**Background**
Workshops, exhibition builders and small warehouses move heavy fixtures and machine frames that have no wheels. Our dealers want a two-wheeled load-carrying robot module. Three or more work together under a load frame, and one can also tow a platform trolley by a drawbar. An operator walks with them and commands them by radio handset.

**Goals**
- Carry 250 kg per module in a group; four carry 1,000 kg. The load's centre lies up to 500 mm above the load faces, and modules stand at least 700 mm apart.
- Each load face survives 4.9 kN.
- Reach 1 m/s, stop at 2 m/s² and climb 5 % ramps, all fully loaded; hold there without power.
- Turn in any direction beneath a load that keeps its heading.
- Keep both wheels loaded when one stands 25 mm higher than the other.
- Tow a 150 kg trolley on level floors at 0.4 m/s. The hitch survives a 340 N pull.
- An empty module drives and parks alone.
- Run four hours per charge.

**Constraints**
- 100 modules a year.
- Without drawbar: at most 650 mm wide and 360 mm long. Load face at most 520 mm high; 40 mm clear under the body.
- At most 70 kg with drawbar, for a two-person lift.
- Customers' frames bolt on with M8 screws.
- The trolley has four swivel castors and a 25 mm square front rail, its underside 80 mm above the floor. It may be modified once.
- Indoor use on dusty, sometimes damp floors.
- The housing takes a 200 N push by hand.
- Emergency stop to ISO 13850; one stop halts the group.
- Dealers change batteries and fuses with hand tools, with the load frame in place.
- The maker has a general metalworking, coating and assembly shop, and regular suppliers of castings, mouldings, printed parts, gears, springs, electronics and drive components.

# The design

**What a hard stop asks of one module**

A full module weighs about 304 kg: 250 kg of load and 54 kg of module and drawbar. On a 5 % ramp it needs 149 N, plus about 60 N if rolling resistance is 2 %. That is 209 × 0.145 / 2 = 15 N m at each wheel of 145 mm radius. Stopping at 2 m/s² down the same ramp asks for 304 × 2.49 × 0.145 / 2 = 55 N m.

The load's centre may lie 956 mm above the floor, so that stop shifts its weight forwards by 956 × 2.49 / 9.81 = 243 mm. With four modules 700 mm apart, the front pair then takes (350 + 243) / 700 = 85 %, or 424 kg each. The 4.9 kN load case covers that. Along the square's diagonal, though, the foremost module would take 250 + 1,000 × 243 / 990 = 495 kg, or 4.86 kN, and the last would keep only 5 kg.

**One axle and no toe**

A castor ahead of the axle would let one module carry a load alone. Load and module together have their centre about 820 mm up, so in the same stop it would have to touch the floor 820 × 2.49 / 9.81 = 208 mm ahead. With its own radius of about 33 mm and the tyre's 145 mm behind the axle, the module would be some 386 mm long, over the limit of 360. I leave it out. The load frame, bolted to three or more plates, keeps the group upright.

An empty module balances on its drives. To park, it leans back 28 degrees onto heels on its side plates. Two skids under the box, 48 mm above the floor, protect the chassis.

**A plate that turns and rocks**

The plate turns freely on a crossed roller bearing of 80 × 165 × 22, centred over the axle. A steering motor could turn it instead, but the wheels already give 28 / 0.145 × 0.34 = 66 N m between them. The turret therefore needs no motor or brake.

With a rigid mount, one raised wheel could take all 304 kg on a tyre rated for 300. So the turret rocks 5 degrees each way on two 20 mm pins, which allows 340 × sin 5° = 29.6 mm between the wheels. Two 68 N/mm springs, 78 mm from the centre, give 2 × 68 × 78² = 827 N m/rad. Sleeves inside them are the stops.

Under 4.9 kN each pin carries 2,450 N, 8.6 mm from its upright: 21 N m, or 27 MPa. The bearing's static rating is 50.9 kN. The load plate is 6061 aluminium, 340 × 260 × 10, with tapped M8 holes for customers' frames.

**Drives that reach into the wheels**

Each drive is 183 mm long from its encoder guard to its seal cap. Two end to end need 366 mm, but only 260 mm lies between the tyres. So the gears sit inside the rim, the motor stands between rim and side plate, and end shield, brake and encoder reach into the box.

The motor gives 4.3 N m. A sun of 18 teeth in a fixed ring of 108 gives 7 to 1, so the wheel gets 4.3 × 7 × 0.95 = 28.6 N m, taken as 28, with a peak of 60. At 73 rpm the module makes 1.1 m/s. A 4 N m spring brake holds 28 N m at the wheel, against the 11 that the ramp needs.

The wheel runs on one crossed roller bearing of 55 × 120 × 15. The tyre's middle lies only 8.5 mm from the bearing's, so the wheel's weight adds little moment. Housings are turned from 6061, with the seats of stator and front bearing cut in one chucking. Shaft and ring gear are 42CrMo4.

**Plates, box and covers for a hundred a year**

At this volume laser-cut and bent sheet needs no press tools. The chassis is S235: a 6 mm deck and side plates, 8 mm uprights and two sawn ties. The drives' seats are milled, and the rocker's bores reamed in line, after welding.

The battery box is 5052 sheet under a 10 mm top, which also spreads the motor drivers' heat. The electrics are wired on that top before the box slides into the chassis.

Each cover is one blank of 1.5 mm DC01, with rolled corners, a folded top and two welded shoulders. Brackets reach over the tyres to carry the covers, and stays hold the shoulder seams.

**Pulling from beside the wheel**

The hitch sits on the right cover bracket, which already reaches outside the wheel and leaves the battery lids free. The price is uneven traction. A 150 kg trolley at 0.3 m/s² needs about 74 N, and the near wheel gives 74 × (0.5 + 282 / 340) = 98 N of it. With the module's own share, that needs a friction coefficient of at least 0.45, because the drawbar, propping the tilting body, also takes some weight off that wheel. A wet floor may not give that, so the module starts at 0.1 m/s²: the pull falls to 44 N, and the near wheel's part to 58 N.

A 340 N pull, 129 mm above the floor, tips the body with 44 N m, which the drawbar must hold. The hollow hitch pin sees the most: 44,000 / 325 = 135 MPa in 42CrMo4. The 18 mm rod has 77 MPa in S355.

Hitch and king pin both turn about vertical axes, so the drawbar is stiff up and down as far as its hinge at the trolley. A hump under a fixed castor could lift a drive wheel. The castor therefore rides on a plunger with 7 mm of travel, sprung at 53 to 90 N.

At the trolley a saddle comes up from below the rail. A clamp alone could work loose, so an 8 mm ball lock pin passes through both jaws and the rail. That needs one drilled hole. A lever takes up the play.

**Power, stopping and leads**

Two bought batteries of 25 V and 14 Ah stand before and behind the axle, 700 Wh together. Fuses, isolator and contactor feed two servo drivers. The two-channel stop button and the safety radio's stop channels lie in series on one relay. The board stops on a ramp; after 2 s the relay removes torque and the brakes close.

No cable crosses the swivel, because its encoder is read from the turret's floor. Each drive ends in one keyed plug. The covers' leads have loops, so that a cover stands off before it is unplugged. Motors, brakes, bearings, tyres, castors and switchgear are bought.

**Building it and getting back in**

The chassis is welded and coated, then takes the wired box. Bench-built drives and their wheels follow, then batteries, lids, brackets and turret, and last covers, plate and drawbar.

The ring round the turret is split in the covers' seam. The covers therefore slide off with the plate in place, after eight screws and the hitch buffer. Fuses lie behind the front bay lid, and each battery behind a box lid and a two-screw clamp. A wheel also needs its bracket's four screws out.

**Check against the brief**

- Payload of 250 kg, 1,000 kg on four: met on four, by torque and tyre rating: 28 N m against 15, and 152 kg on a tyre rated for 300. A lone module with a load falls forwards in a stop, and nothing keeps it from driving: missed. Rocker pins that sense load must keep the board from driving a loaded module unless three work together. They have to be worked out: the plain pins leave only 1.1 mm between bush and upright to measure in, and the leads need a way through the deck. Missed also on three that stand only 700 mm apart: in a full stop down a ramp, the highest load tips them over two in front, or puts some 550 kg on a single one there, more than the 4.9 kN case. For a full stop three would need 900 mm between them. Nothing enforces that, so the board starts and brakes any three at 1 m/s² at most: 956 × 1.49 / 9.81 = 145 mm, against the 202 that tips an even triangle. A flatter one tips sooner, so the instructions ask for those 202 mm from the load's centre to each side. From 1.1 m/s the stop takes 1.1 s, within the relay's 2 s. Will that longer stop do for the buyer?
- 4.9 kN on the plate: pins and bearing have ample margin, with 27 MPa in steel that yields above 500 and a tenth of the static rating; the whole structure is to be proof-loaded.
- Speed: met, 1.1 m/s. Ramp: met, 28 N m against 15. Holding: met, 28 against 11.
- Stop at 2 m/s²: missed on three, which brake at half that. On four, the torque would do, 60 N m against 55, or 56 if module and drawbar weigh 61 kg, but not the grip: missed. Each rear module carries only 76 kg of load and needs a friction coefficient of 757 / (130 × 9.81) = 0.59, and on the diagonal the last one skids. The board must therefore hold four to 1 m/s² too, where 0.3 is enough even on the diagonal. The buyer must be asked about that as well.
- Turning under the load: met, without a stop.
- Wheel step: met within one module, 29.6 mm. The step also lifts that module's plate by half its height, so with four on a stiff frame a neighbour can lose its load. The instructions therefore ask for a frame that lets one corner rise 12.5 mm with all four still loaded.
- Towing: to be tested. It is limited to 0.4 m/s, forwards, with an empty plate, and starts at 0.1 m/s² and stops at 0.2, which takes the relay's 2 s. The trolley's own rolling resistance, 29 N, slows it by no more than that; harder stops or reversing fold the two free joints, and a power cut closes the brakes at once. Both joints need friction discs, which have to be worked out. A wet floor may not give the grip even for the 44 N of that start; the hitch must then move nearer the axle's middle.
- Hitch at 340 N: met, 135 MPa in the pin, which yields at about 600, and about 67 MPa of shear in the bracket, half of what S235 bears.
- Driving and parking alone: missed, and the balancing is to be tested. If power fails while it balances, it can fall forwards. Parked, an estimated 48 N at the plate tips it off its heels. It must park upright instead, on four sprung props between side plates and tyres that drop and lock 175 mm before and behind the axle whenever the brakes close: 50 × 9.81 × 0.175 = 86 N m without the drawbar, against 80 from a 200 N push at the covers' top. Their springs, locks and lifting motor have to be worked out, and cost weight. Slanting pushes and a power cut at full speed must still be tried, as the margin is thin and hangs on the module's weight.
- Four hours: to be tested. At about 120 W, 560 usable Wh last 4.7 hours.
- Volume: met, without press or mould tools.
- Size: met with the plate square, 564 mm wide over the hitch lug, 322 long over tyre and stop button, plate at 456, skids at 48. Missed with the plate askew: its corners reach √(125² + 85²) + 45 = 196 mm from the swivel, 392 across. They must be cut back to 180. The props' feet may reach only 5 mm beyond their 175, to stay within 360.
- Mass: met by the 54 kg budget. Summing the pieces gives nearer 61 kg, so it must be weighed, with the props.
- M8 frames and the trolley's rail: met, with one hole drilled in the rail.
- Dust and damp: gaskets and seals fitted; to be tested.
- 200 N push: about 120 MPa in a seam stay, which yields at 235; the open panels are to be tested. An empty, parked module tips before that.
- Emergency stop: the circuit is laid out for it; conformity is to be tested. So is the halt of the whole group, for which each radio opens its relay on a stop of any module or the handset, or when it hears none. The button is only 350 mm above the floor, so the handset matters. The module does not detect people, so the board moves it only while the operator holds a button on the handset, and stops it when the button is let go.
- Service with the load frame on: met.

The props, the load-sensing pins, the plate's shorter corners and the drawbar's friction discs are not in the model below yet, and hold up its release.

design.py (build123d, millimetres) builds the pieces and their assembly, and ends with product, the parts list, where each made piece names the folder of its shop programs. Its other words: bodies: what moves as one, the first standing still; joins: how the copies of a body hold; joints: a tree, each at 0 in the pose drawn; stops: copies that meet at the end of a range; couples: gears, screws, belts and cables; rolls: how it runs on the floor; springs: their two ends; cables: drawn only; order: each copy with the way it comes from, and how far; show: about six seconds of the product at work; along: threaded on before the wire is fixed; bends: pressed aside as the other moves; carries: the load of its use; yearly: how many are made in a year; spec: the ratings, loads, sizes and flows of such a product; drives: what moves each axis; tools: tool points with their payload. Part 1 of 4:

FILE: design.py
"""Two-wheeled load-carrying robot module with its drawbar, towing a trolley. X runs along the axle; it travels towards -Y."""
import functools
import math
from collections import namedtuple

from build123d import *


UP = (Align.CENTER, Align.CENTER, Align.MIN)
DOWN = (Align.CENTER, Align.CENTER, Align.MAX)
PITCH = {3: 0.5, 4: 0.7, 5: 0.8, 6: 1, 8: 1.25, 10: 1.5, 12: 1.5, 16: 1.5}  # ISO metric coarse; fine for glands and sockets
CLEAR = {3: 3.4, 4: 4.5, 5: 5.5, 6: 6.6, 8: 9, 10: 11}  # ISO 273 medium
SINK = {4: 9, 5: 11.2, 6: 13.4, 8: 17.9}  # ISO 10642 heads
LOCK_NUT = {8: (13, 6.8, 9.2), 10: (16, 8.4, 11.4)}  # ISO 7040: flats, hexagon, height
CLINCH = {4: (5.4, 7.9, 2), 6: (8.7, 11, 4)}  # self-clinching nuts: shank, body, height
EDGE_BREAK = 0.3  # where a hand meets the covers and the load plate, which are too large to tumble

# A set of like holes: places, the face's z, diameter, depth, +1 if drilled upwards, thread, reamed, countersink, counterbore
Holes = namedtuple("Holes", "at z d depth way tap ream sink bore", defaults=(-1, False, False, 0, None))


def polar(r, degrees):
    return r * math.cos(math.radians(degrees)), r * math.sin(math.radians(degrees))


def circle_of(count, r, start=0):
    return [polar(r, start + k * 360 / count) for k in range(count)]


def corners(x, y):
    return [(x, y), (-x, y), (-x, -y), (x, -y)]


# Wheels
AXLE_Z, TRACK = 145, 340
TYRE_W, BEAD_R, BEAD_W = 80, 76, 62
BEAD_SQUEEZE = 1  # on each bead, between the rim's flange and the bead ring
RIM_FLANGE_R, RIM_FLANGE_T = 86, 4
TREAD_PITCHES, TREAD_DEEP, GROOVE_W = 48, 3.5, 2.6
GROOVE_ZIG, RIB_PITCH, MOULD_LINE = 1.6, 14.5, 1
SIDEWALL_RIBS = [(119, 39.4, 1), (RIM_FLANGE_R + 4.5, 35.5, 1.5)]  # radius, place from the middle, and round

# Covers
COVER_X, COVER_Y, COVER_TOP = 264, 138, 400
COVER_T, COVER_BEND = 1.5, 1.5
TOP_X, SHOULDER, CORNER_R, SEAM = 165, 50, 45, 0.5
ARCH_Z, ARCH_X, ARCH_R = 238, 193, 15
ARCH_SLOPE, SKIRT_Z, SKIRT_R = 1.25, 100, 25
WELD_GAP, RELIEF = 0.2, 0.8  # round each shoulder, whose weld is ground flush and left undrawn
SEAM_WINDOW, SEAM_WINDOW_Z = (4, 13), 260
SIDE_SCREW, SEAM_SCREW_Z, SHOULDER_SCREW = (58, 259), 125, 19
LAMP_L, LAMP_H, LAMP_Z = 270, 15, 286
LAMP_BACK, LAMP_RIM, LAMP_LEAD_X = 9, 7, 40  # behind the cover
LAMP_CLIP, LAMP_CLIP_Z = (18, 18, 1.5), 322
PANEL_HOLE, PANEL_Z, STOP_X = 22.3, 350, -130  # on the rear cover
START_X, RADIO_X, RADIO_HOLE = -70, 120, 16.3  # on the rear cover

# Battery box
BOX_X, BOX_Y, BOX_Z0, BOX_Z1 = 92, 117.5, 66, 231
BOX_T, BOX_TOP_T, BOX_LIP = 2, 10, 18
TUB_TOP, TRAY_Z = BOX_Z1 - BOX_TOP_T / 2, BOX_Z1 + BOX_TOP_T / 2  # the box's lids and the bay's share the top's edge
GASKET_T, GASKET_FREE, LID_T, LID_SPACER = 2, 3, 2, 8
LID_SCREWS = [(-81, 80), (81, 80), (-81, 220), (81, 220), (81, 119)]
BOX_SCREW_X, BOX_HOLE_R = 78, 70  # the screws up through the ties, and the drives' holes

# Batteries, their plugs and their holders
BATTERY, BATTERY_Y, STRAP = (144, 62, 112), 83, (100, 4.5, 20)
BATTERY_PLUG, BATTERY_PLUG_AT, BATTERY_LEAD_Z = (28, 22, 20), (-42, -14), 15
BATTERY_WAYS = {"plus": 8, "minus": 0, "signal": -8}  # each lead's place across the plug
HOLDER_PLAY, HOLDER_BACK, HOLDER_TONGUE, HOLDER_LIP = 0.5, 17, 20, (40, 20)
HOLDER_SCREW, BATTERY_GRIP, BATTERY_PAD = (10, 12), 30, (12, 90)
SLOT_PLAY = 0.3  # on a welded tongue in its slot, and on a tie in a skid's notch

# Chassis
SIDE_T, SIDE_Z0, SIDE_FOOT_Y = 6, 54, 48
SIDE_X = BOX_X + 2
SIDE_FACE = SIDE_X + SIDE_T
SIDE_KNEE_Z, PARK_LEAN, HEEL = 192, 28, (95, 130)  # as parked, the heel's sole lies from and to so far behind the axle
DECK_X, DECK_Z, DECK_T = 137, 304, 6
DECK_TOP = DECK_Z + DECK_T
BAY_X, BAY_Z0, BAY_Z1, BAY_RIM = SIDE_FACE + 3, BOX_Z1 + 0.5, DECK_TOP + 2, 12  # the lids of the electrics' bay, between box and deck
BAY_SCREW_X, BAY_SCREW_Z, BAY_SPACER = SIDE_X + SIDE_T / 2, (245, 297), 6
GROMMET_HOLE, GROMMET_BORE, GROMMET_Y, GROMMET_Z = 14, 10, 97, 285
TIE_W, TIE_T, TIE_Y = 20, 10, 28
SKID_X, SKID_Z0, SKID_Z1, SKID_RAMP = 50, 48, BOX_Z0 - 1, 22
BRACKET_T, BRACKET_X0, BRACKET_KNEE = 6, 102, 228
BRACKET_Y, BRACKET_CORNER, BRACKET_Z0 = 70, 14, 101
BRACKET_TOP, BRACKET_FACE = DECK_TOP + BRACKET_T, COVER_X - COVER_T
BRACKET_SCREWS = [(x, y) for x in (112, 127) for y in (-58, 58)]
STAY_T, STAY_W, STAY_X = 5, 28, 195
STAY_TOE, STAY_SCREWS = 223, [(215, -7), (215, 7)]

# Isolator and charge socket: their grips turn ahead of the side plates' edges
SOCKET, SOCKET_AT, SOCKET_SCREW = (16, 38, 36), (-100, 213), 10
SOCKET_PLATE, SOCKET_TURN = (34, 44, 4), 90

# Hub drive, in its own frame: z outwards from the housing's inboard end, x upwards
DRIVE_X, DRIVE_R, DRIVE_PILOT_R = 88, 63, 67
DRIVE_FLANGE_R, DRIVE_FLANGE_T = 85, 9
DRIVE_FLANGE_Z = SIDE_FACE - DRIVE_X
STATOR_R, STATOR_BORE_R, STATOR_Z, STACK = 57.5, 43.5, 12, 25
WINDING, ROTOR_BORE_R, LEAD_R = 6.5, 36, 50
SHIELD_T, REAR_BEARING_Z, WALL_Z, GEAR_CASE_Z = 10, -6, 45, 57
BALL_BORE, BALL_OD, BALL_W = 17, 35, 10  # 6003-2RS
BALL_LAND, BALL_RACE = 22.8, (4, 1)  # its inner ring's outside, and the raceway's width and depth
WAVE_BORE, WAVE_OD, WAVE_T, WAVE_H = 29, 34.6, 0.4, 1.7  # the wave washer as fitted; free, it is 3.8 high
MODULE, SUN, PLANET = 0.8, 18, 45
RING, BACKLASH = 108, 0.06
RATIO, PLANET_R = 1 + RING / SUN, MODULE * (SUN + PLANET) / 2
GEAR_Z, CARRIER_Z, OUTPUT_Z, PLANET_W = 63, 75.5, 83, 11.6
PLANET_PIN, PLANET_SPIGOT, NEEDLE_OD, NEEDLE_W = 8, 7, 12, 10
Cross = namedtuple("Cross", "bore od width pitch roller count inner outer")  # bolted crossed roller bearings
OUTPUT, SLEW = Cross(55, 120, 15, 85, 6, 8, 32.5, 52.5), Cross(80, 165, 22, 124, 8.8, 10, 48.5, 74)
CAP_Z = OUTPUT_Z + OUTPUT.width
CAP_T, SEAL_BORE, SEAL_OD, SEAL_W = 6, 80, 90, 5
WHEEL_Z, WHEEL_DISC, WHEEL_PILOT, RIM_BORE_R = 106, 8, 22, 68
BRAKE_R, BRAKE_L, BRAKE_FLANGE = 43.5, 42.3, 6
BRAKE_BORE, BRAKE_HUB_L, BRAKE_HUB_Z = 14, 18, -SHIELD_T - BRAKE_FLANGE - 0.1
CLIP_GROOVE, CLIP_SLOT, CLIP_T, CLIP_Z = 13.4, 1.1, 1, BRAKE_HUB_Z - BRAKE_HUB_L  # DIN 471, 14 x 1
ENCODER_PLATE_T, ENCODER_R, ENCODER_BORE = 6, 20.4, 12
ENCODER_H, READER = 18, (25, 35, 10)
ENCODER_Z = -SHIELD_T - BRAKE_L - ENCODER_PLATE_T
READER_SCREWS = [(37.6, -14), (37.6, 14)]
GUARD_R, GUARD_WALL, GUARD_EAR, GUARD_SCREWS = 24, 1.8, 3, [polar(31, 120), polar(31, -120)]
Key = namedtuple("Key", "width length z shaft deep")  # DIN 6885 A
ROTOR_KEY, BRAKE_KEY = Key(6, 25, 25, 20, 3.5), Key(5, 14, -25, BRAKE_BORE, 3)
DRIVE_SCREWS, SHIELD_SCREWS, BRAKE_SCREWS = circle_of(8, 77, 22.5), circle_of(4, 62, 45), circle_of(3, 36, 60)
CASE_SCREWS, HUB_SCREWS = circle_of(8, OUTPUT.outer), circle_of(8, OUTPUT.inner)
CARRIER_SCREWS = [polar(OUTPUT.inner, a) for a in (45, 90, 180, 270, 315)]  # the bearing's threads that lie clear of the planets' pins
WHEEL_SCREWS, BEAD_SCREWS, PLANETS = circle_of(6, 19), circle_of(8, 72), circle_of(3, PLANET_R)
LEADS = [polar(LEAD_R, a) for a in (-15, 0, 15)]
TYRE_Z = TRACK / 2 - DRIVE_X

# Rocker
ROCKER_Z, ROCKER_SWING, ROCKER_PIN = 358, 5, 20
PIN_HEAD, PIN_HEAD_T, PIN_L = 42, 5, 24
LUG, LUG_Y, LUG_SCREW_X, LUG_DOWEL_X = (72, 18, 44), 73, 26, 14
BUSH_OD, BUSH_L, BUSH_FLANGE = 26, 15, 3
UPRIGHT_T, UPRIGHT_R, UPRIGHT_END = 8, 18, 16
ROCKER_PLAY, SHIM_T, SHIM_OD = 0.1, 1, 28  # the shims are chosen in steps of 0.1 to suit the welded uprights
UPRIGHT_Y = LUG_Y + LUG[1] / 2 + BUSH_FLANGE + ROCKER_PLAY + SHIM_T
PIN_SCREWS = [(-15.5, 0), (15.5, 0)]
# 68 N/mm each, or 826 N m/rad: 250 kg stays level with its centre up to 240 above the plate. A press holds the turret down for pinning
SPRING_X, SPRING_OD, SPRING_WIRE, SPRING_FREE = 78, 30, 5, 84
SPRING_COILS, SPRING_POCKET = 6, 2
STOP_D, SLEEVE_L, SLEEVE_SINK = 16, 68.6, 14

# Turret and load plate
TURRET_R, TURRET_WALL, TURRET_Z0 = 106, 6, 384
TURRET_Z1, TURRET_FLOOR, SLEW_Z = 436, 7, 404
PORT_D, PORT_Z, PORT_ANGLES = 20, 421, (-103, -119)
WINDOW, WINDOW_R, WINDOW_ANGLE = (80, 20), 5.5, 9
FLANGE_R, FLANGE_BORE_R, FLANGE_T, FLANGE_SCREWS = 127, 112.5, 4, circle_of(12, 119, 15)
WIPER_T, WIPER_R = 1, TURRET_R - 0.3
TABLE_R, TABLE_Z, PLATE_Z, PLATE_T = 124, 438, 446, 10
PLATE_L, PLATE_W, PLATE_R = 340, 260, 45
PLATE_EAR, PLATE_STEP, PLATE_CHAMFER = (75, 52), 3, 1
PLATE_PITCH_R, DOWEL, DOWEL_L, DOWEL_ANGLE = 113, 6, 16, 45
PLATE_SCREWS, PLATE_DOWELS = circle_of(12, PLATE_PITCH_R), circle_of(2, PLATE_PITCH_R, DOWEL_ANGLE)
LOAD_THREADS = corners(132, 88) + corners(115, 86) + corners(119, 70) + corners(155, 54)
PLATE_PILOTS = corners(112, 103) + corners(104, 115) + corners(141, 28) + corners(83, 114) + corners(124, 17) + [(-32, -23)]
SLEW_TURN, SLEW_TOP, SPINDLE_T = 18, SLEW_Z + SLEW.width, 4  # the slewing ring and its encoder
SLEW_SCREWS, TABLE_SCREWS = circle_of(10, SLEW.outer, SLEW_TURN), circle_of(10, SLEW.inner, SLEW_TURN)
SPINDLE_SCREWS = TABLE_SCREWS[::5]
SPRING_L = TURRET_Z0 + SPRING_POCKET - DECK_TOP

# Electrics: place, turn, length, width and height, and number of terminals of each unit
Unit = namedtuple("Unit", "at turn size ways")
DRIVERS = [Unit((s * 59, 69, TRAY_Z), 90, (90, 60, 24), 10) for s in (1, -1)]
RELAY, CONVERTER = Unit((0, 79, TRAY_Z), -90, (70, 46, 16), 5), Unit((-33, -78, TRAY_Z), 0, (70, 46, 16), 0)
FUSE, FUSE_BLOCK = Unit((58, -100, TRAY_Z), 0, (58, 22, 18), 2), Unit((58, -68, TRAY_Z), 0, (58, 26, 18), 4)
CONTACTOR, BUSBAR = Unit((58, -29, TRAY_Z), 0, (58, 36, 30), 4), Unit((-50, -25, TRAY_Z), 180, (58, 30, 12), 5)
GYRO = Unit((-38, 16, TRAY_Z), 0, (40, 14, 8), 1)
ENTRIES, ENTRY_SLOT, ENTRY_HOLE = [Unit((s * 50, 0, TRAY_Z), 90 - 90 * s, (80, 16, 8), 0) for s in (1, -1)], (54, 12), 3.6
WAYS = {"W": 68, "V": 63, "U": 58, "brake": 53, "battery": 42, "encoder": 27}  # each lead's distance from the box's middle
DRIVE_PLUG, DRIVE_SOCKET, NOSE_L = (54, 12, 16), (56, 24, 26), 8
DRIVE_SOCKET_AT, DRIVE_SOCKET_SCREW = (44, -82), 20  # the middle of its mouth
TRAY_UNITS = [*DRIVERS, RELAY, CONVERTER, FUSE, FUSE_BLOCK, CONTACTOR, BUSBAR, GYRO, *ENTRIES]
RESISTOR = Unit((0, 275, 0), 0, (160, 40, 18), 0)  # on the outer face of each side plate
UNIT_FOOT, TERMINAL_H = 3, 6
BOARD, BOARD_AT, SPACER_H = (110, 72, 1.6), CONVERTER.at[:2], 20
BOARD_HOLE, BOARD_HOLES = 3.2, corners(50, 31)
PLUGS = {"supply": (36, -28), "swivel": (8, -29), "service": (-20, -29), "lamp": (-38, -29), "brake 1": (-26, 29), "brake 2": (-39, 29),
         "gyro": (-12, 29), "relay": (5, 29), "driver 1": (36, 29), "driver 2": (22, 29), "battery 1": (-6, -29), "battery 2": (23, -29)}
GLANDS = [(0, -26), (0, 26)]  # plus and minus
DECK_SOCKETS = {"Lamp": (-78, -60, 30), "Panel": (-78, 60, 180), "Swivel": (10, -42, 0)}  # x, y, and the way that the plug's lead leaves
SOCKET_TAIL, SOCKET_NOSE, PLUG_Z, PLUG_L = 9, 12, 21, 30

# Drawbar
HITCH, HITCH_W, HITCH_T = (282, 25), 30, 12
HITCH_TOP, HITCH_PIN, HITCH_BORE, EYE = 113, 16, 10.5, 25
EYE_R, EYE_H, EYE_HOLE, LINK_Z = 3, 26, 4, 129
BUFFER_Y, BUFFER_D, BUFFER_H, HITCH_STOP = 60, 16, 7, 18.7  # behind the rod
LINK_L, LINK_ANGLE, ROD_D, ROD_L = 188, 74, 18, 85
TUBE, TUBE_WALL, TUBE_R = 25, 2, 3
BOSS_D, BOSS_H, KING = 32, 30, 20
KING_BUSH, PIVOT_CAP_T, BLOCK, BLOCK_NOSE = 23, 6, (54, 40, 30), 22
BAR_L, BAR_ANGLE, BAR_SLOT = 338, 80, (266, 7)
BAR_WALL, BAR_R, BAR_GROOVE = 3, 4, 1.5  # the groove has a floor, so that the tube stays closed against twisting
BAR_COLLAR, BAR_COLLAR_R, BAR_COLLAR_L = 30, 5, 4
BAR_COLLAR_X, BAR_COLLAR_WALL = BAR_L - 30, (BAR_COLLAR - TUBE) / 2
SLEEVE_D, SLEEVE_W = 32, 36
CASTOR_D, CASTOR_W, CASTOR_H = 65, 25, 80
CASTOR_TRAIL, CASTOR_HEAD, CASTOR_STEM = 22, 35, 15
# The drawbar's castor rides on a plunger in the king pin, which gives way at 53 to 90 N, so that a hump cannot lift a drive wheel.
# Over a dip it hangs, and hitch and trolley carry the bar
TRAVEL, KING_SHANK, PLUNGER_D, PLUNGER_BODY, TAIL_D = 7, 30, 18, 24, 14
LINER_L, LINER_WALL = 10, 1  # the two lined bushes in which it slides
GUIDE_D, GUIDE_L, GUIDE_SINK, GUIDE_PLAY = 4, 12, 1, 0.6  # the screw that keeps it in, and the room under its tip
COIL_OD, COIL_WIRE, COIL_TURNS, COIL_FREE, COIL_L = 9.5, 1.4, 14, 51, 41
BAR_Z, KING_TOP = CASTOR_H + BLOCK[2] / 2, LINK_Z + BOSS_H / 2 + 0.3
CLAMP_T, CLAMP_LIP, CLAMP_RAIL, CLAMP_BOLT_Y = 4, 30, 127, 28
ROLLER_AT, ROLLER_D, HINGE_BORE, HINGE_CAP_T = (-4, 29), 20, 10.3, 5
PITCH_UP = 31.8
HINGE_BUSH = 16  # inside the bar's sleeve
SADDLE, SADDLE_FLOOR, SADDLE_JAW, SADDLE_SLOT = (60, 125, 25), 9, 8, 40  # behind the front jaw
SADDLE_Y0, RAIL_PIN_Y = -40, 54  # the saddle's near end, and the pin beyond the clamp's far cheek
RAIL_PIN, RAIL_PIN_TIP, RAIL_PIN_BALL, RAIL_PIN_OVER = (8, 60), 8, 3, 9.5  # a ball lock pin
RAIL_PIN_SHOULDER, RAIL_PIN_HANDLE, RAIL_PIN_BUTTON = (12, 2.5), (40, 15, 15), (8, 3)  # the button's diameter and travel
PAD_D, PAD_T, PAD_TIP, PAD_Z = 14, 8, 5, 7.5  # the thrust pad before the rail
LEVER_L, LEVER_STUD, LEVER_HUB, LEVER_ANGLE = 63, 30, 26, 50  # its lever, behind the bumper

# Trolley: half its length and width at the handles, its place beside the bar, and the heights of its rails
CART_X, CART_Y, CART_OFFSET, CART_RAIL = 352, 245, 99, 25
CART_POST, CART_TUBE, CART_CORNER = 20, 20, 42
CART_TOP, CART_POSTS, CART_HANDLES = 828, (-105, -35, 146), (765, 725)
CART_HANDLE_R, CART_RUNGS = 55, (490, 575, 448)
CART_DECK, CART_SLEEVE = CASTOR_H + CART_RAIL, 26


def chamfered(profile):
    """The corners of a turned section, each (r, z) or (r, z, chamfer)."""
    points = []
    for k, (r, z, *c) in enumerate(profile):
        ends = (profile[k - 1], profile[(k + 1) % len(profile)]) if c else ()
        points += [(r + (e[0] - r) * c[0] / math.dist(e[:2], (r, z)), z + (e[1] - z) * c[0] / math.dist(e[:2], (r, z))) for e in ends] or [(r, z)]
    return points


def half_section(profile):
    with BuildSketch(Plane.XZ) as section:
        with BuildLine():
            Polyline(*chamfered(profile), close=True)
        make_face()
    return section.sketch


def ring_profile(bore, od, z0, z1, c=0.3, stock=0.0):
    """With stock in the bore, it is the ring before reaming or grinding."""
    return [(bore / 2 - stock, z0, c + stock), (od / 2, z0, c), (od / 2, z1, c), (bore / 2 - stock, z1, c + stock)]


def rounded(points, plane=Plane.XY):
    """A face from corners, each (x, y) or (x, y, radius)."""
    with BuildSketch(plane) as outline:
        with BuildLine():
            Polyline(*[p[:2] for p in points], close=True)
        make_face()
        for x, y, *r in points:
            if r:
                fillet(outline.vertices().sort_by_distance((x, y, 0))[0], r[0])
    return outline.sketch


def bent_strip(line, t, radius, plane):
    """The edge of a bent sheet of thickness t along its middle line."""
    ways = [(Vector(b) - Vector(a)).normalized() for a, b in zip(line, line[1:])]
    sides = {1: [], -1: []}
    for k, p in enumerate(line):
        a, b = ways[max(k - 1, 0)], ways[min(k, len(ways) - 1)]
        across = Vector(0, 0, 1).cross(a + b) * (t / 2 / (1 + a.dot(b)))
        turn = a.cross(b).Z
        for s, side in sides.items():
            side.append((p[0] + s * across.X, p[1] + s * across.Y, *([radius + t * (s * turn < 0)] if turn else [])))
    return rounded(sides[1] + sides[-1][::-1], plane)


def drill(*sets, plane=Plane.XY):
    """Cuts sets of holes in the part that is being built. A blind thread has its core three pitches deeper, a blind reamed hole 1.5."""
    for h in sets:
        with Locations(*[plane.location * Location((x, y, h.z), (180 * (h.way > 0), 0, 0)) for x, y in h.at]):
            Cylinder(h.d / 2, h.depth, align=DOWN, mode=Mode.SUBTRACT)
            if h.tap == "blind":
                Cylinder((h.d - PITCH[h.d]) / 2, h.depth + 3 * PITCH[h.d], align=DOWN, mode=Mode.SUBTRACT)
            if h.ream == "blind":
                Cylinder(h.d / 2 - 0.1, h.depth + 1.5, align=DOWN, mode=Mode.SUBTRACT)
            if h.sink:
                Cone(h.d / 2, h.sink / 2, (h.sink - h.d) / 2, align=DOWN, mode=Mode.SUBTRACT)
            if h.bore:
                Cylinder(h.bore[0] / 2, h.bore[1], align=DOWN, mode=Mode.SUBTRACT)


def flank(teeth, radius, play):
    """Half the angle that an involute tooth of 20 degrees spans at that radius."""
    pitch = MODULE * teeth / 2
    involute = lambda a: math.tan(a) - a
    lean = math.acos(min(1, pitch * math.cos(math.radians(20)) / radius))
    return math.degrees((math.pi * MODULE / 2 - play) / 2 / pitch + involute(math.radians(20)) - involute(lean))


def gear_outline(teeth, z):
    pitch = MODULE * teeth / 2
    radii = (pitch - 1.25 * MODULE, pitch, pitch + MODULE)
    with BuildSketch(Plane.XY.offset(z)) as outline:
        with BuildLine():
            for k in range(teeth):
                rise, fall = ([polar(r, k * 360 / teeth + s * flank(teeth, r, BACKLASH)) for r in radii] for s in (-1, 1))
                ThreePointArc(*rise)
                Line(rise[2], fall[2])
                ThreePointArc(*fall[::-1])
                Line(fall[0], polar(radii[0], (k + 1) * 360 / teeth - flank(teeth, radii[0], BACKLASH)))
        make_face()
    return outline.sketch


def ring_teeth():
    # Straight flanks, which lie within 0.03 of the involute
    tip, root = MODULE * (RING / 2 - 1), MODULE * (RING / 2 + 1.25)
    return [polar(r, k * 360 / RING + s * flank(RING, r, -2 * BACKLASH)) for k in range(RING)
            for r, s in ((tip, -1), (root, -1), (root, 1), (tip, 1))]


# ---------------------------------------------------------------- covers
SLOPE = Vector(math.cos(math.radians(SHOULDER)), 0, -math.sin(math.radians(SHOULDER)))
SHOULDER_PLANE = Plane((TOP_X, 0, COVER_TOP), SLOPE, SLOPE.cross(Vector(0, 1, 0)))
CREASE = COVER_T * math.tan(math.radians(SHOULDER / 2))  # top and shoulder end so far before their outer corner, which the weld fills


def under_shoulder(x):
    return COVER_TOP - (x - TOP_X) * math.tan(math.radians(SHOULDER)) - COVER_T / SLOPE.X


@functools.cache
def cover_shell():
    """One blank: the face, two corners rolled round to the sides, and the top."""
    outer, flat_x, flat_y = COVER_BEND + COVER_T, COVER_X - CORNER_R, COVER_Y - CORNER_R
    fold_x, fold_z, quarter = TOP_X - CREASE - WELD_GAP, COVER_TOP - outer, (CORNER_R - COVER_T / 2) * math.pi / 2
    low = lambda run: ARCH_Z - ARCH_SLOPE * (run - ARCH_X)
    high = lambda a: under_shoulder(flat_x + CORNER_R * math.sin(a) + COVER_T * SLOPE.Z * math.sin(a) ** 2) - WELD_GAP
    notch_x = TOP_X + (high(0) - fold_z + RELIEF) / math.tan(math.radians(SHOULDER)) + flat_x - TOP_X
    toe_y = flat_y - (low(flat_x + quarter) - SKIRT_Z) / ARCH_SLOPE
    spokes = []  # the laser leaves the edges square to the sheet, all round the corner
    for a in (k * math.pi / 24 for k in range(13)):
        bottom, out = low(flat_x + quarter * a * 2 / math.pi), Vector(math.sin(a), -math.cos(a), 0)
        spokes.append(Face.make_rect(5, high(a) - bottom,
                                     Plane(Vector(flat_x, -flat_y, (high(a) + bottom) / 2) + out * CORNER_R, out, out.cross(Vector(0, 0, 1)))))
    with BuildPart() as corner:
        with Locations((flat_x, -flat_y, 0)):
            Cylinder(CORNER_R, COVER_TOP, align=UP)
            Cylinder(CORNER_R - COVER_T, COVER_TOP, align=UP, mode=Mode.SUBTRACT)
        loft(spokes, mode=Mode.INTERSECT)
    with BuildPart() as shell:
        extrude(rounded([(0, ARCH_Z), (ARCH_X, ARCH_Z, ARCH_R), (flat_x, low(flat_x)), (flat_x, high(0)), (notch_x, fold_z - RELIEF),
                         (fold_x, fold_z - RELIEF), (0, fold_z - RELIEF)],
                        Plane.XZ.offset(COVER_Y)), COVER_T, dir=(0, 1, 0))
        add(corner.part)
        extrude(rounded([(-flat_y, low(flat_x + quarter)), (-toe_y, SKIRT_Z, SKIRT_R), (-SEAM, SKIRT_Z), (-SEAM, high(math.pi / 2)),
                         (-flat_y, high(math.pi / 2))],
                        Plane.YZ.offset(COVER_X)), COVER_T, dir=(-1, 0, 0))
        mid_y, mid_z = COVER_T / 2 - COVER_Y, COVER_TOP - COVER_T / 2
        extrude(bent_strip([(mid_y, fold_z - 2), (mid_y, mid_z), (-SEAM, mid_z)], COVER_T, COVER_BEND, Plane.YZ), fold_x, dir=(1, 0, 0))
        drill(Holes([(-SIDE_SCREW[0], SIDE_SCREW[1]), (0, SEAM_SCREW_Z)], COVER_X, CLEAR[5], COVER_T), plane=Plane.YZ)
        with BuildSketch(Plane.YZ.offset(COVER_X)):
            with Locations((0, SEAM_WINDOW_Z)):
                RectangleRounded(*SEAM_WINDOW, 1)
        extrude(amount=-COVER_T, mode=Mode.SUBTRACT)
        mirror(about=Plane.YZ)
        drill(Holes([(0, 0)], COVER_TOP, 2 * FLANGE_BORE_R, COVER_T), Holes(FLANGE_SCREWS[6:], COVER_TOP, CLINCH[4][0], COVER_T))
    return shell.part


def make_cover_shoulder():
    """Flat, with its x down the slope; turned over, it fits the other hand."""
    run, end = ((x - TOP_X) / SLOPE.X for x in (COVER_X - CORNER_R, COVER_X))
    with BuildPart() as shoulder:
        with BuildSketch():
            with BuildLine():
                Polyline((run, -COVER_Y), (CREASE, -COVER_Y), (CREASE, -SEAM), (end, -SEAM), (end, CORNER_R - COVER_Y))
                add(Edge.make_ellipse(end - run, CORNER_R, Plane((run, CORNER_R - COVER_Y, 0)), 270, 360))
            make_face()
        extrude(amount=COVER_T, dir=(0, 0, -1))
        drill(Holes([(SHOULDER_SCREW, 0)], 0, CLEAR[5], COVER_T))
    return shoulder.part


def cut_edges(cover):
    """Both sides of the arch and skirts, of the seam with its window, and of the edges round the shoulders. They are brushed while the blank is flat."""
    arch = [f for f in cover.faces() if f.normal_at().Z < -0.5 and f.center().Z < ARCH_Z + 1]
    seam = [f for f in cover.faces() if f.center().Y > -SEAM_WINDOW[0] / 2 - 0.01]
    shoulders = [f for f in cover.faces() if f.normal_at().Z > 0.5 and abs(f.center().X) > TOP_X and f.center().Z > SEAM_WINDOW_Z]
    ends = [f for f in cover.faces() if abs(f.normal_at().X) > 0.99 and abs(abs(f.center().X) - TOP_X) < COVER_T]
    return [e for f in arch + seam + shoulders + ends for e in f.edges() if abs(e.length - COVER_T) > 0.01]


def make_front_cover(brushed=True):
    with BuildPart() as cover:
        add(cover_shell())
        with BuildSketch(Plane.XZ.offset(COVER_Y)):
            with Locations((0, LAMP_Z)):
                RectangleRounded(LAMP_L + 0.6, LAMP_H + 0.6, 0.8)
        extrude(amount=-COVER_T, mode=Mode.SUBTRACT)
        if brushed:
            chamfer(cut_edges(cover), EDGE_BREAK)
    return cover.part


def make_rear_cover(brushed=True):
    with BuildPart() as cover:
        add(cover_shell())
        with BuildSketch(Plane.XZ.offset(COVER_Y)):
            with Locations((-STOP_X, PANEL_Z), (-START_X, PANEL_Z)):
                Circle(PANEL_HOLE / 2)
            with Locations((-RADIO_X, PANEL_Z)):
                Circle(RADIO_HOLE / 2)
        extrude(amount=-COVER_T, mode=Mode.SUBTRACT)
        with BuildSketch(Plane.YZ.offset(-COVER_X)):  # for the hitch lug; open to the seam, so that the cover slides off
            with Locations((0, SKIRT_Z)):
                RectangleRounded(2 * HITCH[1] + HITCH_W + 8, 2 * (HITCH_TOP + 4 - SKIRT_Z), 3)
        extrude(amount=COVER_T, mode=Mode.SUBTRACT)
        drill(Holes([(-BUFFER_Y, LINK_Z)], -COVER_X, CLEAR[5], COVER_T, 1), plane=Plane.YZ)
        if brushed:
            chamfer(cut_edges(cover), EDGE_BREAK)
    return cover.part


def unit_screws(unit):
    dx, dy = polar(unit.size[0] / 2 - 5, unit.turn)
    return [(unit.at[0] + s * dx, unit.at[1] + s * dy) for s in (-1, 1)]


BRACKET_THREADS = Holes(STAY_SCREWS, BRACKET_TOP, 4, BRACKET_T, tap=True)
COVER_THREADS = [(-SIDE_SCREW[0], SIDE_SCREW[1]), SIDE_SCREW, (0, SEAM_SCREW_Z)]
FACE_THREADS = Holes([*COVER_THREADS, (BUFFER_Y, LINK_Z)], BRACKET_FACE, 5, BRACKET_T, tap=True)  # in the plane YZ


def make_cover_bracket():
    # Reaches over the tyre and down outside the wheel; the right one takes the drawbar's pull and its tilting moment
    x, z = BRACKET_FACE - BRACKET_T / 2, BRACKET_TOP - BRACKET_T / 2
    line = [(BRACKET_X0, z), (BRACKET_KNEE, z), (x, z + (x - BRACKET_KNEE) * SLOPE.Z / SLOPE.X), (x, BRACKET_Z0)]
    with BuildPart() as bracket:
        extrude(bent_strip(line, BRACKET_T, BRACKET_T, Plane.XZ), BRACKET_Y, both=True)
        for s in (-1, 1):
            extrude(rounded([(s * BRACKET_Y, BRACKET_Z0 + BRACKET_CORNER), (s * (BRACKET_Y - BRACKET_CORNER), BRACKET_Z0),
                             (s * BRACKET_Y, BRACKET_Z0)], Plane.YZ.offset(BRACKET_FACE)), BRACKET_T, dir=(-1, 0, 0), mode=Mode.SUBTRACT)
        drill(Holes(BRACKET_SCREWS, BRACKET_TOP, CLEAR[6], BRACKET_T), BRACKET_THREADS)
        drill(FACE_THREADS, plane=Plane.YZ)
    return bracket.part


STAY_THREAD = SHOULDER_PLANE.location * Pos(SHOULDER_SCREW, 0, -COVER_T)


def make_cover_stay():
    # Carries the screw in the shoulder's seam
    tip, z = (STAY_THREAD * Pos(-10, 0, -STAY_T / 2)).position, BRACKET_TOP + STAY_T / 2
    line = [(STAY_TOE, z), (STAY_X, z), (STAY_X, tip.Z + (STAY_X - tip.X) * SLOPE.Z / SLOPE.X), (tip.X, tip.Z)]
    with BuildPart() as stay:
        extrude(bent_strip(line, STAY_T, STAY_T, Plane.XZ), STAY_W / 2, both=True)
        drill(Holes(STAY_SCREWS, BRACKET_TOP + STAY_T, CLEAR[4], STAY_T))
        with Locations(STAY_THREAD):
            Cylinder(2.5, STAY_T, align=DOWN, mode=Mode.SUBTRACT)
    return stay.part


def half_ring(bore_r):
    with BuildSketch() as outline:
        Circle(FLANGE_R)
        Circle(bore_r, mode=Mode.SUBTRACT)
        with Locations((0, -SEAM)):
            Rectangle(3 * FLANGE_R, 2 * FLANGE_R, align=(Align.CENTER, Align.MIN), mode=Mode.SUBTRACT)
        with Locations(*FLANGE_SCREWS[6:]):
            Circle(CLEAR[4] / 2, mode=Mode.SUBTRACT)
    return outline.sketch


def make_turret_flange():
    # Parted in the covers' seam: each half stays on its cover, which comes off with the load plate in place
    with BuildPart() as flange:
        extrude(half_ring(FLANGE_BORE_R), FLANGE_T)
    return flange.part


def make_turret_wiper():
    """Clamped under the flange, it closes the gap in which the turret rocks."""
    with BuildPart() as wiper:
        extrude(half_ring(WIPER_R), WIPER_T)
    return wiper.part


# ---------------------------------------------------------------- chassis and box
SOCKET_SCREWS = [(SOCKET_AT[0] + s * SOCKET_SCREW, SOCKET_AT[1]) for s in (-1, 1)]
SIDE_THREADS = [Holes([(y, AXLE_Z + x) for x, y in DRIVE_SCREWS], SIDE_T, 6, SIDE_T, tap=True),
                Holes(SOCKET_SCREWS + unit_screws(RESISTOR), SIDE_T, 4, SIDE_T, tap=True)]
EDGE_THREADS = [Holes([(z, SIDE_T / 2) for z in BAY_SCREW_Z], s * BOX_Y, 3, 7, -s, "blind") for s in (1, -1)]  # in the plane YZ
SIDE_SEAT, GROMMETS = 2 * DRIVE_PILOT_R + 0.1, [(-GROMMET_Y, GROMMET_Z), (GROMMET_Y, GROMMET_Z)]


def make_side_plate():
    """Its x is the robot's y, and its y the height. Leant back, the module parks on its heels and its braked wheels."""
    waist = DRIVE_FLANGE_R + 3
    sole = [Vector(run, -AXLE_Z).rotate(Axis.Z, PARK_LEAN) for run in HEEL]
    heel = [(p.X, AXLE_Z + p.Y, 6) for p in sole]
    half = [(SIDE_FOOT_Y, SIDE_Z0, 15), (waist, AXLE_Z - 35, 30), (waist, AXLE_Z, 30), (BOX_Y, SIDE_KNEE_Z, 5), (BOX_Y, DECK_Z)]
    with BuildPart() as plate:
        extrude(rounded([half[0], *heel, *half[1:]] + [(-p[0], *p[1:]) for p in half[::-1]]), SIDE_T, dir=(0, 0, 1))
        drill(Holes([(0, AXLE_Z)], SIDE_T, SIDE_SEAT, SIDE_T), Holes(GROMMETS, SIDE_T, GROMMET_HOLE, SIDE_T), *SIDE_THREADS)
        drill(*EDGE_THREADS, plane=Plane.YZ)
    return plate.part


DECK_THREADS = [Holes([(s * x, y) for s in (1, -1) for x, y in [*BRACKET_SCREWS, (SPRING_X, 0)]], DECK_T, 6, DECK_T, tap=True),
                Holes([p[:2] for p in DECK_SOCKETS.values()], DECK_T, 16, DECK_T, tap=True)]


def make_deck():
    neck, wing = SIDE_FACE + 7, BRACKET_Y + 2
    quarter = [(DECK_X, wing, 6), (neck, wing, 8), (neck, BOX_Y, 4)]
    half = [(x, -y, r) for x, y, r in quarter[::-1]] + quarter
    with BuildPart() as deck:
        extrude(rounded(half + [(-x, -y, r) for x, y, r in half]), DECK_T, dir=(0, 0, 1))
        drill(*DECK_THREADS)
    return deck.part


UPRIGHT_HOLES = [Holes([(0, 0)], UPRIGHT_T, ROCKER_PIN, UPRIGHT_T, ream=True), Holes(PIN_SCREWS, UPRIGHT_T, 4, UPRIGHT_T, tap=True)]


def make_upright():
    x, foot = SIDE_FACE, DECK_TOP - ROCKER_Z
    with BuildPart() as upright:
        extrude(rounded([(-x, foot), (x, foot), (x, foot + UPRIGHT_END, 5), (0, UPRIGHT_R + 3, UPRIGHT_R), (-x, foot + UPRIGHT_END, 5)]), UPRIGHT_T,
                dir=(0, 0, 1))
        drill(*UPRIGHT_HOLES)
    return upright.part


BOX_SCREWS = corners(BOX_SCREW_X, TIE_Y)
TIE_HOLES = Holes([(-BOX_SCREW_X, 0), (BOX_SCREW_X, 0)], -TIE_T / 2, 7, TIE_T, 1)


def make_tie():
    with BuildPart() as tie:
        Box(2 * SIDE_X, TIE_W, TIE_T)
        drill(TIE_HOLES)
    return tie.part


def make_skid():
    # A runner with a ramp at each end, notched onto both ties: it lifts the chassis over what the wheels straddle, and touches no box
    flat = TIE_Y + TIE_W / 2
    nose = flat + (SKID_Z1 - SKID_Z0) / math.tan(math.radians(SKID_RAMP))
    with BuildPart() as skid:
        extrude(rounded([(-flat, SKID_Z0, 30), (flat, SKID_Z0, 30), (nose, SKID_Z1, 1), (-nose, SKID_Z1, 1)]), SIDE_T, dir=(0, 0, 1))
        with Locations((-TIE_Y, BOX_Z0 - TIE_T), (TIE_Y, BOX_Z0 - TIE_T)):
            Box(TIE_W + SLOT_PLAY, TIE_T, SIDE_T, align=(Align.CENTER, Align.MIN, Align.MIN), mode=Mode.SUBTRACT)
    return skid.part


def make_socket_plate():
    """Stands the isolator or the charge socket off the side plate."""
    with BuildPart() as plate:
        with BuildSketch():
            RectangleRounded(*SOCKET_PLATE[:2], 2)
        extrude(amount=SOCKET_PLATE[2])
        drill(Holes([(-SOCKET_SCREW, 0), (SOCKET_SCREW, 0)], SOCKET_PLATE[2], CLEAR[4], SOCKET_PLATE[2]))
    return plate.part


HOLDER_X, HOLDER_Z = BATTERY[0] / 2 + HOLDER_PLAY + BOX_T / 2, BATTERY[2] + HOLDER_PLAY  # the middle of a leg, and the roof's underside
HOLDER_SCREWS = [(s * HOLDER_SCREW[0], HOLDER_Z + HOLDER_SCREW[1]) for s in (-1, 1)]  # in the plane XZ


def make_box_tub():
    """Floor and two sides, whose lips take the lids' nuts."""
    # The bend reliefs at its four lower corners, and the corners of the bay, are filled with sealant, which is left undrawn
    x, y, floor, top, fold = BOX_X - BOX_T / 2, BOX_Y - BOX_T / 2, BOX_Z0 + BOX_T / 2, TUB_TOP, 2 * BOX_T
    lip_z = BOX_Z0 + fold + 2
    with BuildPart() as tub:
        extrude(bent_strip([(-x, top), (-x, floor), (x, floor), (x, top)], BOX_T, BOX_T, Plane.XZ), BOX_Y - fold - 1, both=True)
        with Locations((0, 0, BOX_Z0)):
            Box(2 * (BOX_X - fold - 2), 2 * BOX_Y, BOX_T, align=UP)
        for s in (-1, 1):
            extrude(bent_strip([(s * (BOX_X - BOX_LIP - 1), -y), (s * x, -y), (s * x, y), (s * (BOX_X - BOX_LIP - 1), y)], BOX_T, BOX_T,
                               Plane.XY.offset(lip_z)), top - lip_z, dir=(0, 0, 1))
        with BuildSketch(Plane.YZ):
            with Locations((0, AXLE_Z)):
                Circle(BOX_HOLE_R)
        extrude(amount=BOX_X, both=True, mode=Mode.SUBTRACT)
        with Locations(*[Location((s * u, -s * BOX_Y, z), (90, 0, 0)) for s in (1, -1) for u, z in LID_SCREWS]):
            Cylinder(CLINCH[4][0] / 2, 3 * BOX_T, mode=Mode.SUBTRACT)
        with Locations(*[(x, y, BOX_Z0) for x, y in corners(HOLDER_X, BATTERY_Y)]):  # the holders' tongues are welded tight in these
            Box(BOX_T + SLOT_PLAY, HOLDER_TONGUE + SLOT_PLAY, BOX_T, align=UP, mode=Mode.SUBTRACT)
        drill(Holes(BOX_SCREWS, BOX_Z0 + BOX_T, CLINCH[6][0], BOX_T))
    return tub.part


def make_battery_holder():
    # A hood into which the battery slides, with two backs, a lip for the clamp and a notch for the plug; the leads lie on its roof
    x, z, fold = HOLDER_X, HOLDER_Z + BOX_T / 2, 2 * BOX_T
    front, back = -BATTERY[1] / 2, BATTERY[1] / 2 + GASKET_T + BOX_T
    with BuildPart() as holder:
        extrude(bent_strip([(-x, 0), (-x, z), (x, z), (x, 0)], BOX_T, BOX_T, Plane.XZ.offset(-front - fold - 1)), back - front - 2 * fold - 2,
                dir=(0, 1, 0))
        extrude(bent_strip([(front + BOX_T / 2, HOLDER_Z + HOLDER_LIP[1]), (front + BOX_T / 2, z), (0, z)], BOX_T, BOX_T, Plane.YZ),
                HOLDER_LIP[0] / 2, both=True)
        for s in (-1, 1):
            extrude(bent_strip([(s * x, 0), (s * x, back - BOX_T / 2), (s * (x - HOLDER_BACK), back - BOX_T / 2)], BOX_T, BOX_T,
                               Plane.XY.offset(fold + 2)), HOLDER_Z - 2 * fold - 4, dir=(0, 0, 1))
        with Locations((-x, 0, 0), (x, 0, 0)):
            Box(BOX_T, HOLDER_TONGUE, BOX_T, align=DOWN)
        with BuildSketch(Plane.XY.offset(HOLDER_Z)):
            with Locations(BATTERY_PLUG_AT):
                RectangleRounded(BATTERY_PLUG[0] + 6, BATTERY_PLUG[1] + 10, 2)
        extrude(amount=BOX_T, mode=Mode.SUBTRACT)
        drill(Holes(HOLDER_SCREWS, -front, CLINCH[4][0], BOX_T), plane=Plane.XZ)
    return holder.part


def make_battery_clamp():
    # Screwed to the holder's lip, it presses the battery into its pads; no screw enters the battery
    with BuildPart() as clamp:
        with BuildSketch():
            with Locations((0, HOLDER_Z + HOLDER_LIP[1])):
                RectangleRounded(HOLDER_LIP[0], HOLDER_LIP[1] + BATTERY_GRIP, 4, align=(Align.CENTER, Align.MAX))
        extrude(amount=BOX_T)
        drill(Holes(HOLDER_SCREWS, BOX_T, CLEAR[4], BOX_T))
    return clamp.part


def make_battery_pad():
    # On each of the holder's backs, squeezed by a third
    with BuildPart() as pad:
        Box(*BATTERY_PAD, GASKET_FREE, align=UP)
    return pad.part


SPACERS = [(BOARD_AT[0] + x, BOARD_AT[1] + y) for x, y in BOARD_HOLES]
TRAY_THREADS = [Holes([p for u in TRAY_UNITS for p in unit_screws(u)], BOX_TOP_T, 4, BOX_TOP_T, tap=True),
                Holes(SPACERS, BOX_TOP_T, 3, BOX_TOP_T, tap=True), Holes(GLANDS, BOX_TOP_T, 12, BOX_TOP_T, tap=True)]
TRAY_SINKS = Holes([(s * (DRIVE_SOCKET_AT[0] + x), s * (DRIVE_SOCKET_AT[1] + DRIVE_SOCKET[2] / 2)) for s in (1, -1)
                    for x in (-DRIVE_SOCKET_SCREW, DRIVE_SOCKET_SCREW)], BOX_TOP_T, CLEAR[4], BOX_TOP_T, sink=SINK[4])


def make_box_top():
    # Closes the box, spreads the drivers' heat, and is the tray on which the electrics are wired before they slide into the bay
    with BuildPart() as top:
        with BuildSketch():
            RectangleRounded(2 * BOX_X, 2 * BOX_Y, 2 * BOX_T)
            with Locations(*[unit.at[:2] for unit in ENTRIES]):
                RectangleRounded(ENTRY_SLOT[0] + 0.6, ENTRY_SLOT[1] + 0.6, 1, mode=Mode.SUBTRACT)
        extrude(amount=BOX_TOP_T)
        drill(*TRAY_THREADS, TRAY_SINKS)
    return top.part


def lid_outline(hole):
    with BuildSketch() as outline:
        with Locations((0, (BOX_Z0 + BOX_Z1) / 2)):
            RectangleRounded(2 * BOX_X - 2, BOX_Z1 - BOX_Z0, 3)
        with Locations(*LID_SCREWS):
            Circle(hole / 2, mode=Mode.SUBTRACT)
    return outline.sketch


def make_box_lid():
    with BuildPart() as lid:
        extrude(lid_outline(CLEAR[4]), LID_T)
    return lid.part


def make_lid_gasket():
    # Its holes hold the spacers on which the lid stops, with the foam squeezed by a third
    with BuildPart() as gasket:
        extrude(lid_outline(LID_SPACER), GASKET_FREE)
        with BuildSketch():
            with Locations((0, (BOX_Z0 + BOX_Z1) / 2)):
                RectangleRounded(2 * (BOX_X - BOX_LIP), BOX_Z1 - BOX_Z0 - 16, 4)
        extrude(amount=GASKET_FREE, mode=Mode.SUBTRACT)
    return gasket.part


BAY_SCREWS = [(s * BAY_SCREW_X, z) for s in (1, -1) for z in BAY_SCREW_Z]

def bay_outline(hole):
    with BuildSketch() as outline:
        with Locations((0, (BAY_Z0 + BAY_Z1) / 2)):
            RectangleRounded(2 * BAY_X, BAY_Z1 - BAY_Z0, 3)
        with Locations(*BAY_SCREWS):
            Circle(hole / 2, mode=Mode.SUBTRACT)
    return outline.sketch


def make_bay_lid():
    # Behind each cover, on the edges of the box's top, the side plates and the deck
    with BuildPart() as lid:
        extrude(bay_outline(CLEAR[3]), LID_T)
    return lid.part


def make_bay_gasket():
    with BuildPart() as gasket:
        extrude(bay_outline(BAY_SPACER), GASKET_FREE)
        with BuildSketch():
            with Locations((0, (TRAY_Z + DECK_Z) / 2)):
                RectangleRounded(2 * (BAY_X - BAY_RIM), DECK_Z - TRAY_Z - 2, 4)
        extrude(amount=GASKET_FREE, mode=Mode.SUBTRACT)
    return gasket.part


def make_side_seal():
    # Along the box's top, squeezed by a third against the side plate
    with BuildPart() as seal:
        Box(2 * BOX_Y, BOX_TOP_T, GASKET_FREE, align=UP)
    return seal.part


# ---------------------------------------------------------------- hub drive
SEAT_R, STATOR_END, BALL_R = OUTPUT.od / 2, STATOR_Z + STACK, (BALL_OD + 0.02) / 2
# Both bearings are pressed on the shaft alone. The front one is bonded into the housing; the rear one slides in the shield, under a wave washer
HOUSING = [(STATOR_R + 0.025, 0, 0.5), (DRIVE_PILOT_R, 0, 1), (DRIVE_PILOT_R, DRIVE_FLANGE_Z), (DRIVE_FLANGE_R, DRIVE_FLANGE_Z, 0.5),
           (DRIVE_FLANGE_R, DRIVE_FLANGE_Z + DRIVE_FLANGE_T, 0.5),
           (DRIVE_R, DRIVE_FLANGE_Z + DRIVE_FLANGE_T, 1.5), (DRIVE_R, GEAR_CASE_Z + 2, 0.5), (SEAT_R, GEAR_CASE_Z + 2, 0.5), (SEAT_R, GEAR_CASE_Z),
           (BALL_R - 2.5, GEAR_CASE_Z, 0.3), (BALL_R - 2.5, WALL_Z + BALL_W),
           (BALL_R, WALL_Z + BALL_W), (BALL_R, WALL_Z, 0.5), (STATOR_R - 1.8, WALL_Z), (STATOR_R - 1.8, STATOR_END), (STATOR_R + 0.025, STATOR_END)]
HOUSING_HOLES = [Holes(CASE_SCREWS, GEAR_CASE_Z, 5, GEAR_CASE_Z - WALL_Z, tap=True), Holes(DRIVE_SCREWS, DRIVE_FLANGE_Z, CLEAR[6], DRIVE_FLANGE_T, 1),
                 Holes(SHIELD_SCREWS, 0, 4, 11, 1, "blind")]


def make_motor_housing():
    with BuildPart() as housing:
        revolve(half_section(HOUSING), Axis.Z)
        drill(*HOUSING_HOLES)
    return housing.part


SHIELD_L = SHIELD_T + REAR_BEARING_Z + BALL_W
SHIELD = [(WAVE_BORE / 2 - 0.5, -SHIELD_T, 0.3), (DRIVE_PILOT_R - 0.5, -SHIELD_T, 0.5), (DRIVE_PILOT_R - 0.5, 0, 0.3), (STATOR_R, 0),
          (STATOR_R, REAR_BEARING_Z + BALL_W, 0.5),
          (BALL_R, REAR_BEARING_Z + BALL_W, 0.5), (BALL_R, REAR_BEARING_Z - WAVE_H), (WAVE_BORE / 2 - 0.5, REAR_BEARING_Z - WAVE_H)]
SHIELD_HOLES = [Holes(SHIELD_SCREWS, -SHIELD_T, CLEAR[4], SHIELD_T, 1), Holes(LEADS, -SHIELD_T, 4.5, SHIELD_L, 1),
                Holes(BRAKE_SCREWS, -SHIELD_T, 4, SHIELD_L, 1, True)]


def make_end_shield():
    with BuildPart() as shield:
        revolve(half_section(SHIELD), Axis.Z)
        drill(*SHIELD_HOLES)
    return shield.part


SHAFT_Z0, SHAFT_Z1, COLLAR_Z = ENCODER_Z - ENCODER_H, CARRIER_Z - 0.1, WALL_Z - 4
SUN_Z, SUN_R, NECK_R = GEAR_Z + 0.6, MODULE * (SUN / 2 + 1), 6
# Diameter, from and to of the seats: encoder, brake, rear bearing, rotor hub, front bearing
SHAFT_SEATS = [(ENCODER_BORE - 0.01, SHAFT_Z0, ENCODER_Z), (BRAKE_BORE - 0.01, ENCODER_Z, BRAKE_HUB_Z),
               (BALL_BORE + 0.01, REAR_BEARING_Z - 1, REAR_BEARING_Z + BALL_W),
               (ROTOR_KEY.shaft + 0.03, REAR_BEARING_Z + BALL_W, COLLAR_Z), (BALL_BORE + 0.01, WALL_Z, WALL_Z + BALL_W)]


def shaft_profile(stock=0.0):
    """With stock on the seats, it is the shaft before grinding."""
    steps = [p for d, a, b in SHAFT_SEATS[:4] for p in ((d / 2 + stock, a, 0.4 + stock), (d / 2 + stock, b))]
    # The shoulder for the brake's hub, and the taper that leads the rear bearing on
    steps[4:5] = [(BALL_BORE / 2 - 0.5, BRAKE_HUB_Z), (BALL_BORE / 2 - 0.5, REAR_BEARING_Z - 2), steps[4][:2]]
    d, a, b = SHAFT_SEATS[4]
    return [(0, SHAFT_Z0), *steps, (11, COLLAR_Z), (11, a), (d / 2 + stock, a), (d / 2 + stock, b), (NECK_R, b), (NECK_R, SUN_Z), (SUN_R, SUN_Z),
            (SUN_R, SHAFT_Z1, 0.4), (0, SHAFT_Z1)]


def make_rotor_shaft():
    with BuildPart() as shaft:
        revolve(half_section(shaft_profile()), Axis.Z)
        with BuildSketch(Plane.XY.offset(CLIP_Z)):
            Circle(BRAKE_BORE)
            Circle(CLIP_GROOVE / 2, mode=Mode.SUBTRACT)
        extrude(amount=-CLIP_SLOT, mode=Mode.SUBTRACT)
        with BuildSketch(Plane.XY.offset(SUN_Z)):
            Circle(SUN_R + 1)
            add(gear_outline(SUN, 0), mode=Mode.SUBTRACT)
        extrude(amount=SHAFT_Z1 - SUN_Z, mode=Mode.SUBTRACT)
        for key in (ROTOR_KEY, BRAKE_KEY):
            with BuildSketch(Plane.YZ.offset(key.shaft / 2 - key.deep)):
                with Locations((0, key.z)):
                    SlotOverall(key.length, key.width, rotation=90)
            extrude(amount=key.width, mode=Mode.SUBTRACT)
    return shaft.part


ROTOR_Z = STATOR_Z - 2
ROTOR_HUB = [(ROTOR_KEY.shaft / 2, ROTOR_Z, 0.5), (ROTOR_BORE_R - 0.02, ROTOR_Z, 0.8), (ROTOR_BORE_R - 0.02, STATOR_END + 2),
             (ROTOR_BORE_R + 2.5, STATOR_END + 2), (ROTOR_BORE_R + 2.5, COLLAR_Z, 0.3), (ROTOR_KEY.shaft / 2, COLLAR_Z, 0.5)]
ROTOR_HUB_HOLES = [Holes(circle_of(6, 23.5, 30), COLLAR_Z, 16, COLLAR_Z - ROTOR_Z)]
ROTOR_KEYWAY = ROTOR_KEY.shaft / 2 + 2.8


def make_rotor_hub():
    with BuildPart() as hub:
        revolve(half_section(ROTOR_HUB), Axis.Z)
        Box(ROTOR_KEYWAY, ROTOR_KEY.width, COLLAR_Z, align=(Align.MIN, Align.CENTER, Align.MIN), mode=Mode.SUBTRACT)
        drill(*ROTOR_HUB_HOLES)
    return hub.part


PLANET_BORE = NEEDLE_OD - 0.03


def planet_blank(stock=0.0):
    return ring_profile(PLANET_BORE, MODULE * (PLANET + 2), 0, PLANET_W, 0.4, stock)


def make_planet_gear():
    with BuildPart() as planet:
        revolve(half_section(planet_blank()), Axis.Z)
        extrude(gear_outline(PLANET, 0), PLANET_W, mode=Mode.INTERSECT)
    return planet.part


PLANET_NECK, PLANET_FILLET, PLANET_HEAD, PLANET_HEAD_T = PLANET_W + 0.4, 0.6, 16, 5.5
# Diameter, from and to of the spigot that is pressed into the carrier, and of the needles' race
PLANET_SEATS = [(PLANET_SPIGOT + 0.02, -7, 0), (PLANET_PIN - 0.005, 0, PLANET_NECK - PLANET_FILLET)]


def planet_pin_profile(stock=0.0):
    (spigot, tip, _), race, neck = PLANET_SEATS[0], PLANET_SEATS[1][0], PLANET_NECK
    return [(0, tip), (spigot / 2 + stock, tip, 0.5 + stock), (spigot / 2 + stock, 0), (race / 2 + stock, 0), (race / 2 + stock, neck),
            (PLANET_HEAD / 2, neck, 0.3), (PLANET_HEAD / 2, neck + PLANET_HEAD_T, 0.5), (0, neck + PLANET_HEAD_T)]


def make_planet_pin():
    """Its head keeps the planet on, and runs 1 mm from the housing's wall, so that the pin cannot work out."""
    with BuildPart() as pin:
        revolve(half_section(planet_pin_profile()), Axis.Z)
        fillet(pin.edges().filter_by_position(Axis.Z, PLANET_NECK - 0.1, PLANET_NECK + 0.1).filter_by(GeomType.CIRCLE).sort_by(SortBy.RADIUS)[0],
               PLANET_FILLET)
    return pin.part


RING_TIP_R, RING_CLEAR_R = MODULE * (RING / 2 - 1), 46
RING_GEAR = [(RING_CLEAR_R, GEAR_CASE_Z, 0.5), (SEAT_R - 0.02, GEAR_CASE_Z, 0.5), (SEAT_R - 0.02, GEAR_CASE_Z + 2.2),
             (DRIVE_R, GEAR_CASE_Z + 2.2, 0.5), (DRIVE_R, OUTPUT_Z + 3, 0.5), (SEAT_R + 0.01, OUTPUT_Z + 3, 0.5),
             (SEAT_R + 0.01, OUTPUT_Z), (RING_CLEAR_R, OUTPUT_Z, 0.5), (RING_CLEAR_R, CARRIER_Z), (RING_TIP_R, CARRIER_Z, 0.4), (RING_TIP_R, GEAR_Z),
             (RING_CLEAR_R, GEAR_Z)]
RING_GEAR_HOLES = [Holes(CASE_SCREWS, GEAR_CASE_Z, CLEAR[5], OUTPUT_Z - GEAR_CASE_Z, 1)]


def make_ring_gear():
    with BuildPart() as ring:
        revolve(half_section(RING_GEAR), Axis.Z)
        extrude(rounded(ring_teeth(), Plane.XY.offset(GEAR_Z)), CARRIER_Z - GEAR_Z, dir=(0, 0, 1), mode=Mode.SUBTRACT)
        drill(*RING_GEAR_HOLES)
    return ring.part


CARRIER_T, CARRIER_BORE = OUTPUT_Z - CARRIER_Z, 20
CARRIER = ring_profile(CARRIER_BORE, OUTPUT.pitch - OUTPUT.roller, CARRIER_Z, OUTPUT_Z, 0.4)
CARRIER_HOLES = [Holes(PLANETS, CARRIER_Z, PLANET_SPIGOT, CARRIER_T, 1, ream=True),
                 Holes(CARRIER_SCREWS, CARRIER_Z, CLEAR[5], CARRIER_T, 1, sink=SINK[5])]


def make_planet_carrier():
    with BuildPart() as carrier:
        revolve(half_section(CARRIER), Axis.Z)
        drill(*CARRIER_HOLES)
    return carrier.part


WHEEL_HUB = [(0, CARRIER_Z + 2.5), (CARRIER_BORE / 2 - 0.02, CARRIER_Z + 2.5, 0.5), (CARRIER_BORE / 2 - 0.02, OUTPUT_Z + 0.5),
             (OUTPUT.bore / 2 - 0.01, OUTPUT_Z + 0.5, 0.8), (OUTPUT.bore / 2 - 0.01, CAP_Z),
             (SEAL_BORE / 2, CAP_Z, 0.5), (SEAL_BORE / 2, WHEEL_Z, 0.8), (WHEEL_PILOT / 2 - 0.03, WHEEL_Z),
             (WHEEL_PILOT / 2 - 0.03, WHEEL_Z + WHEEL_DISC, 1), (0, WHEEL_Z + WHEEL_DISC)]
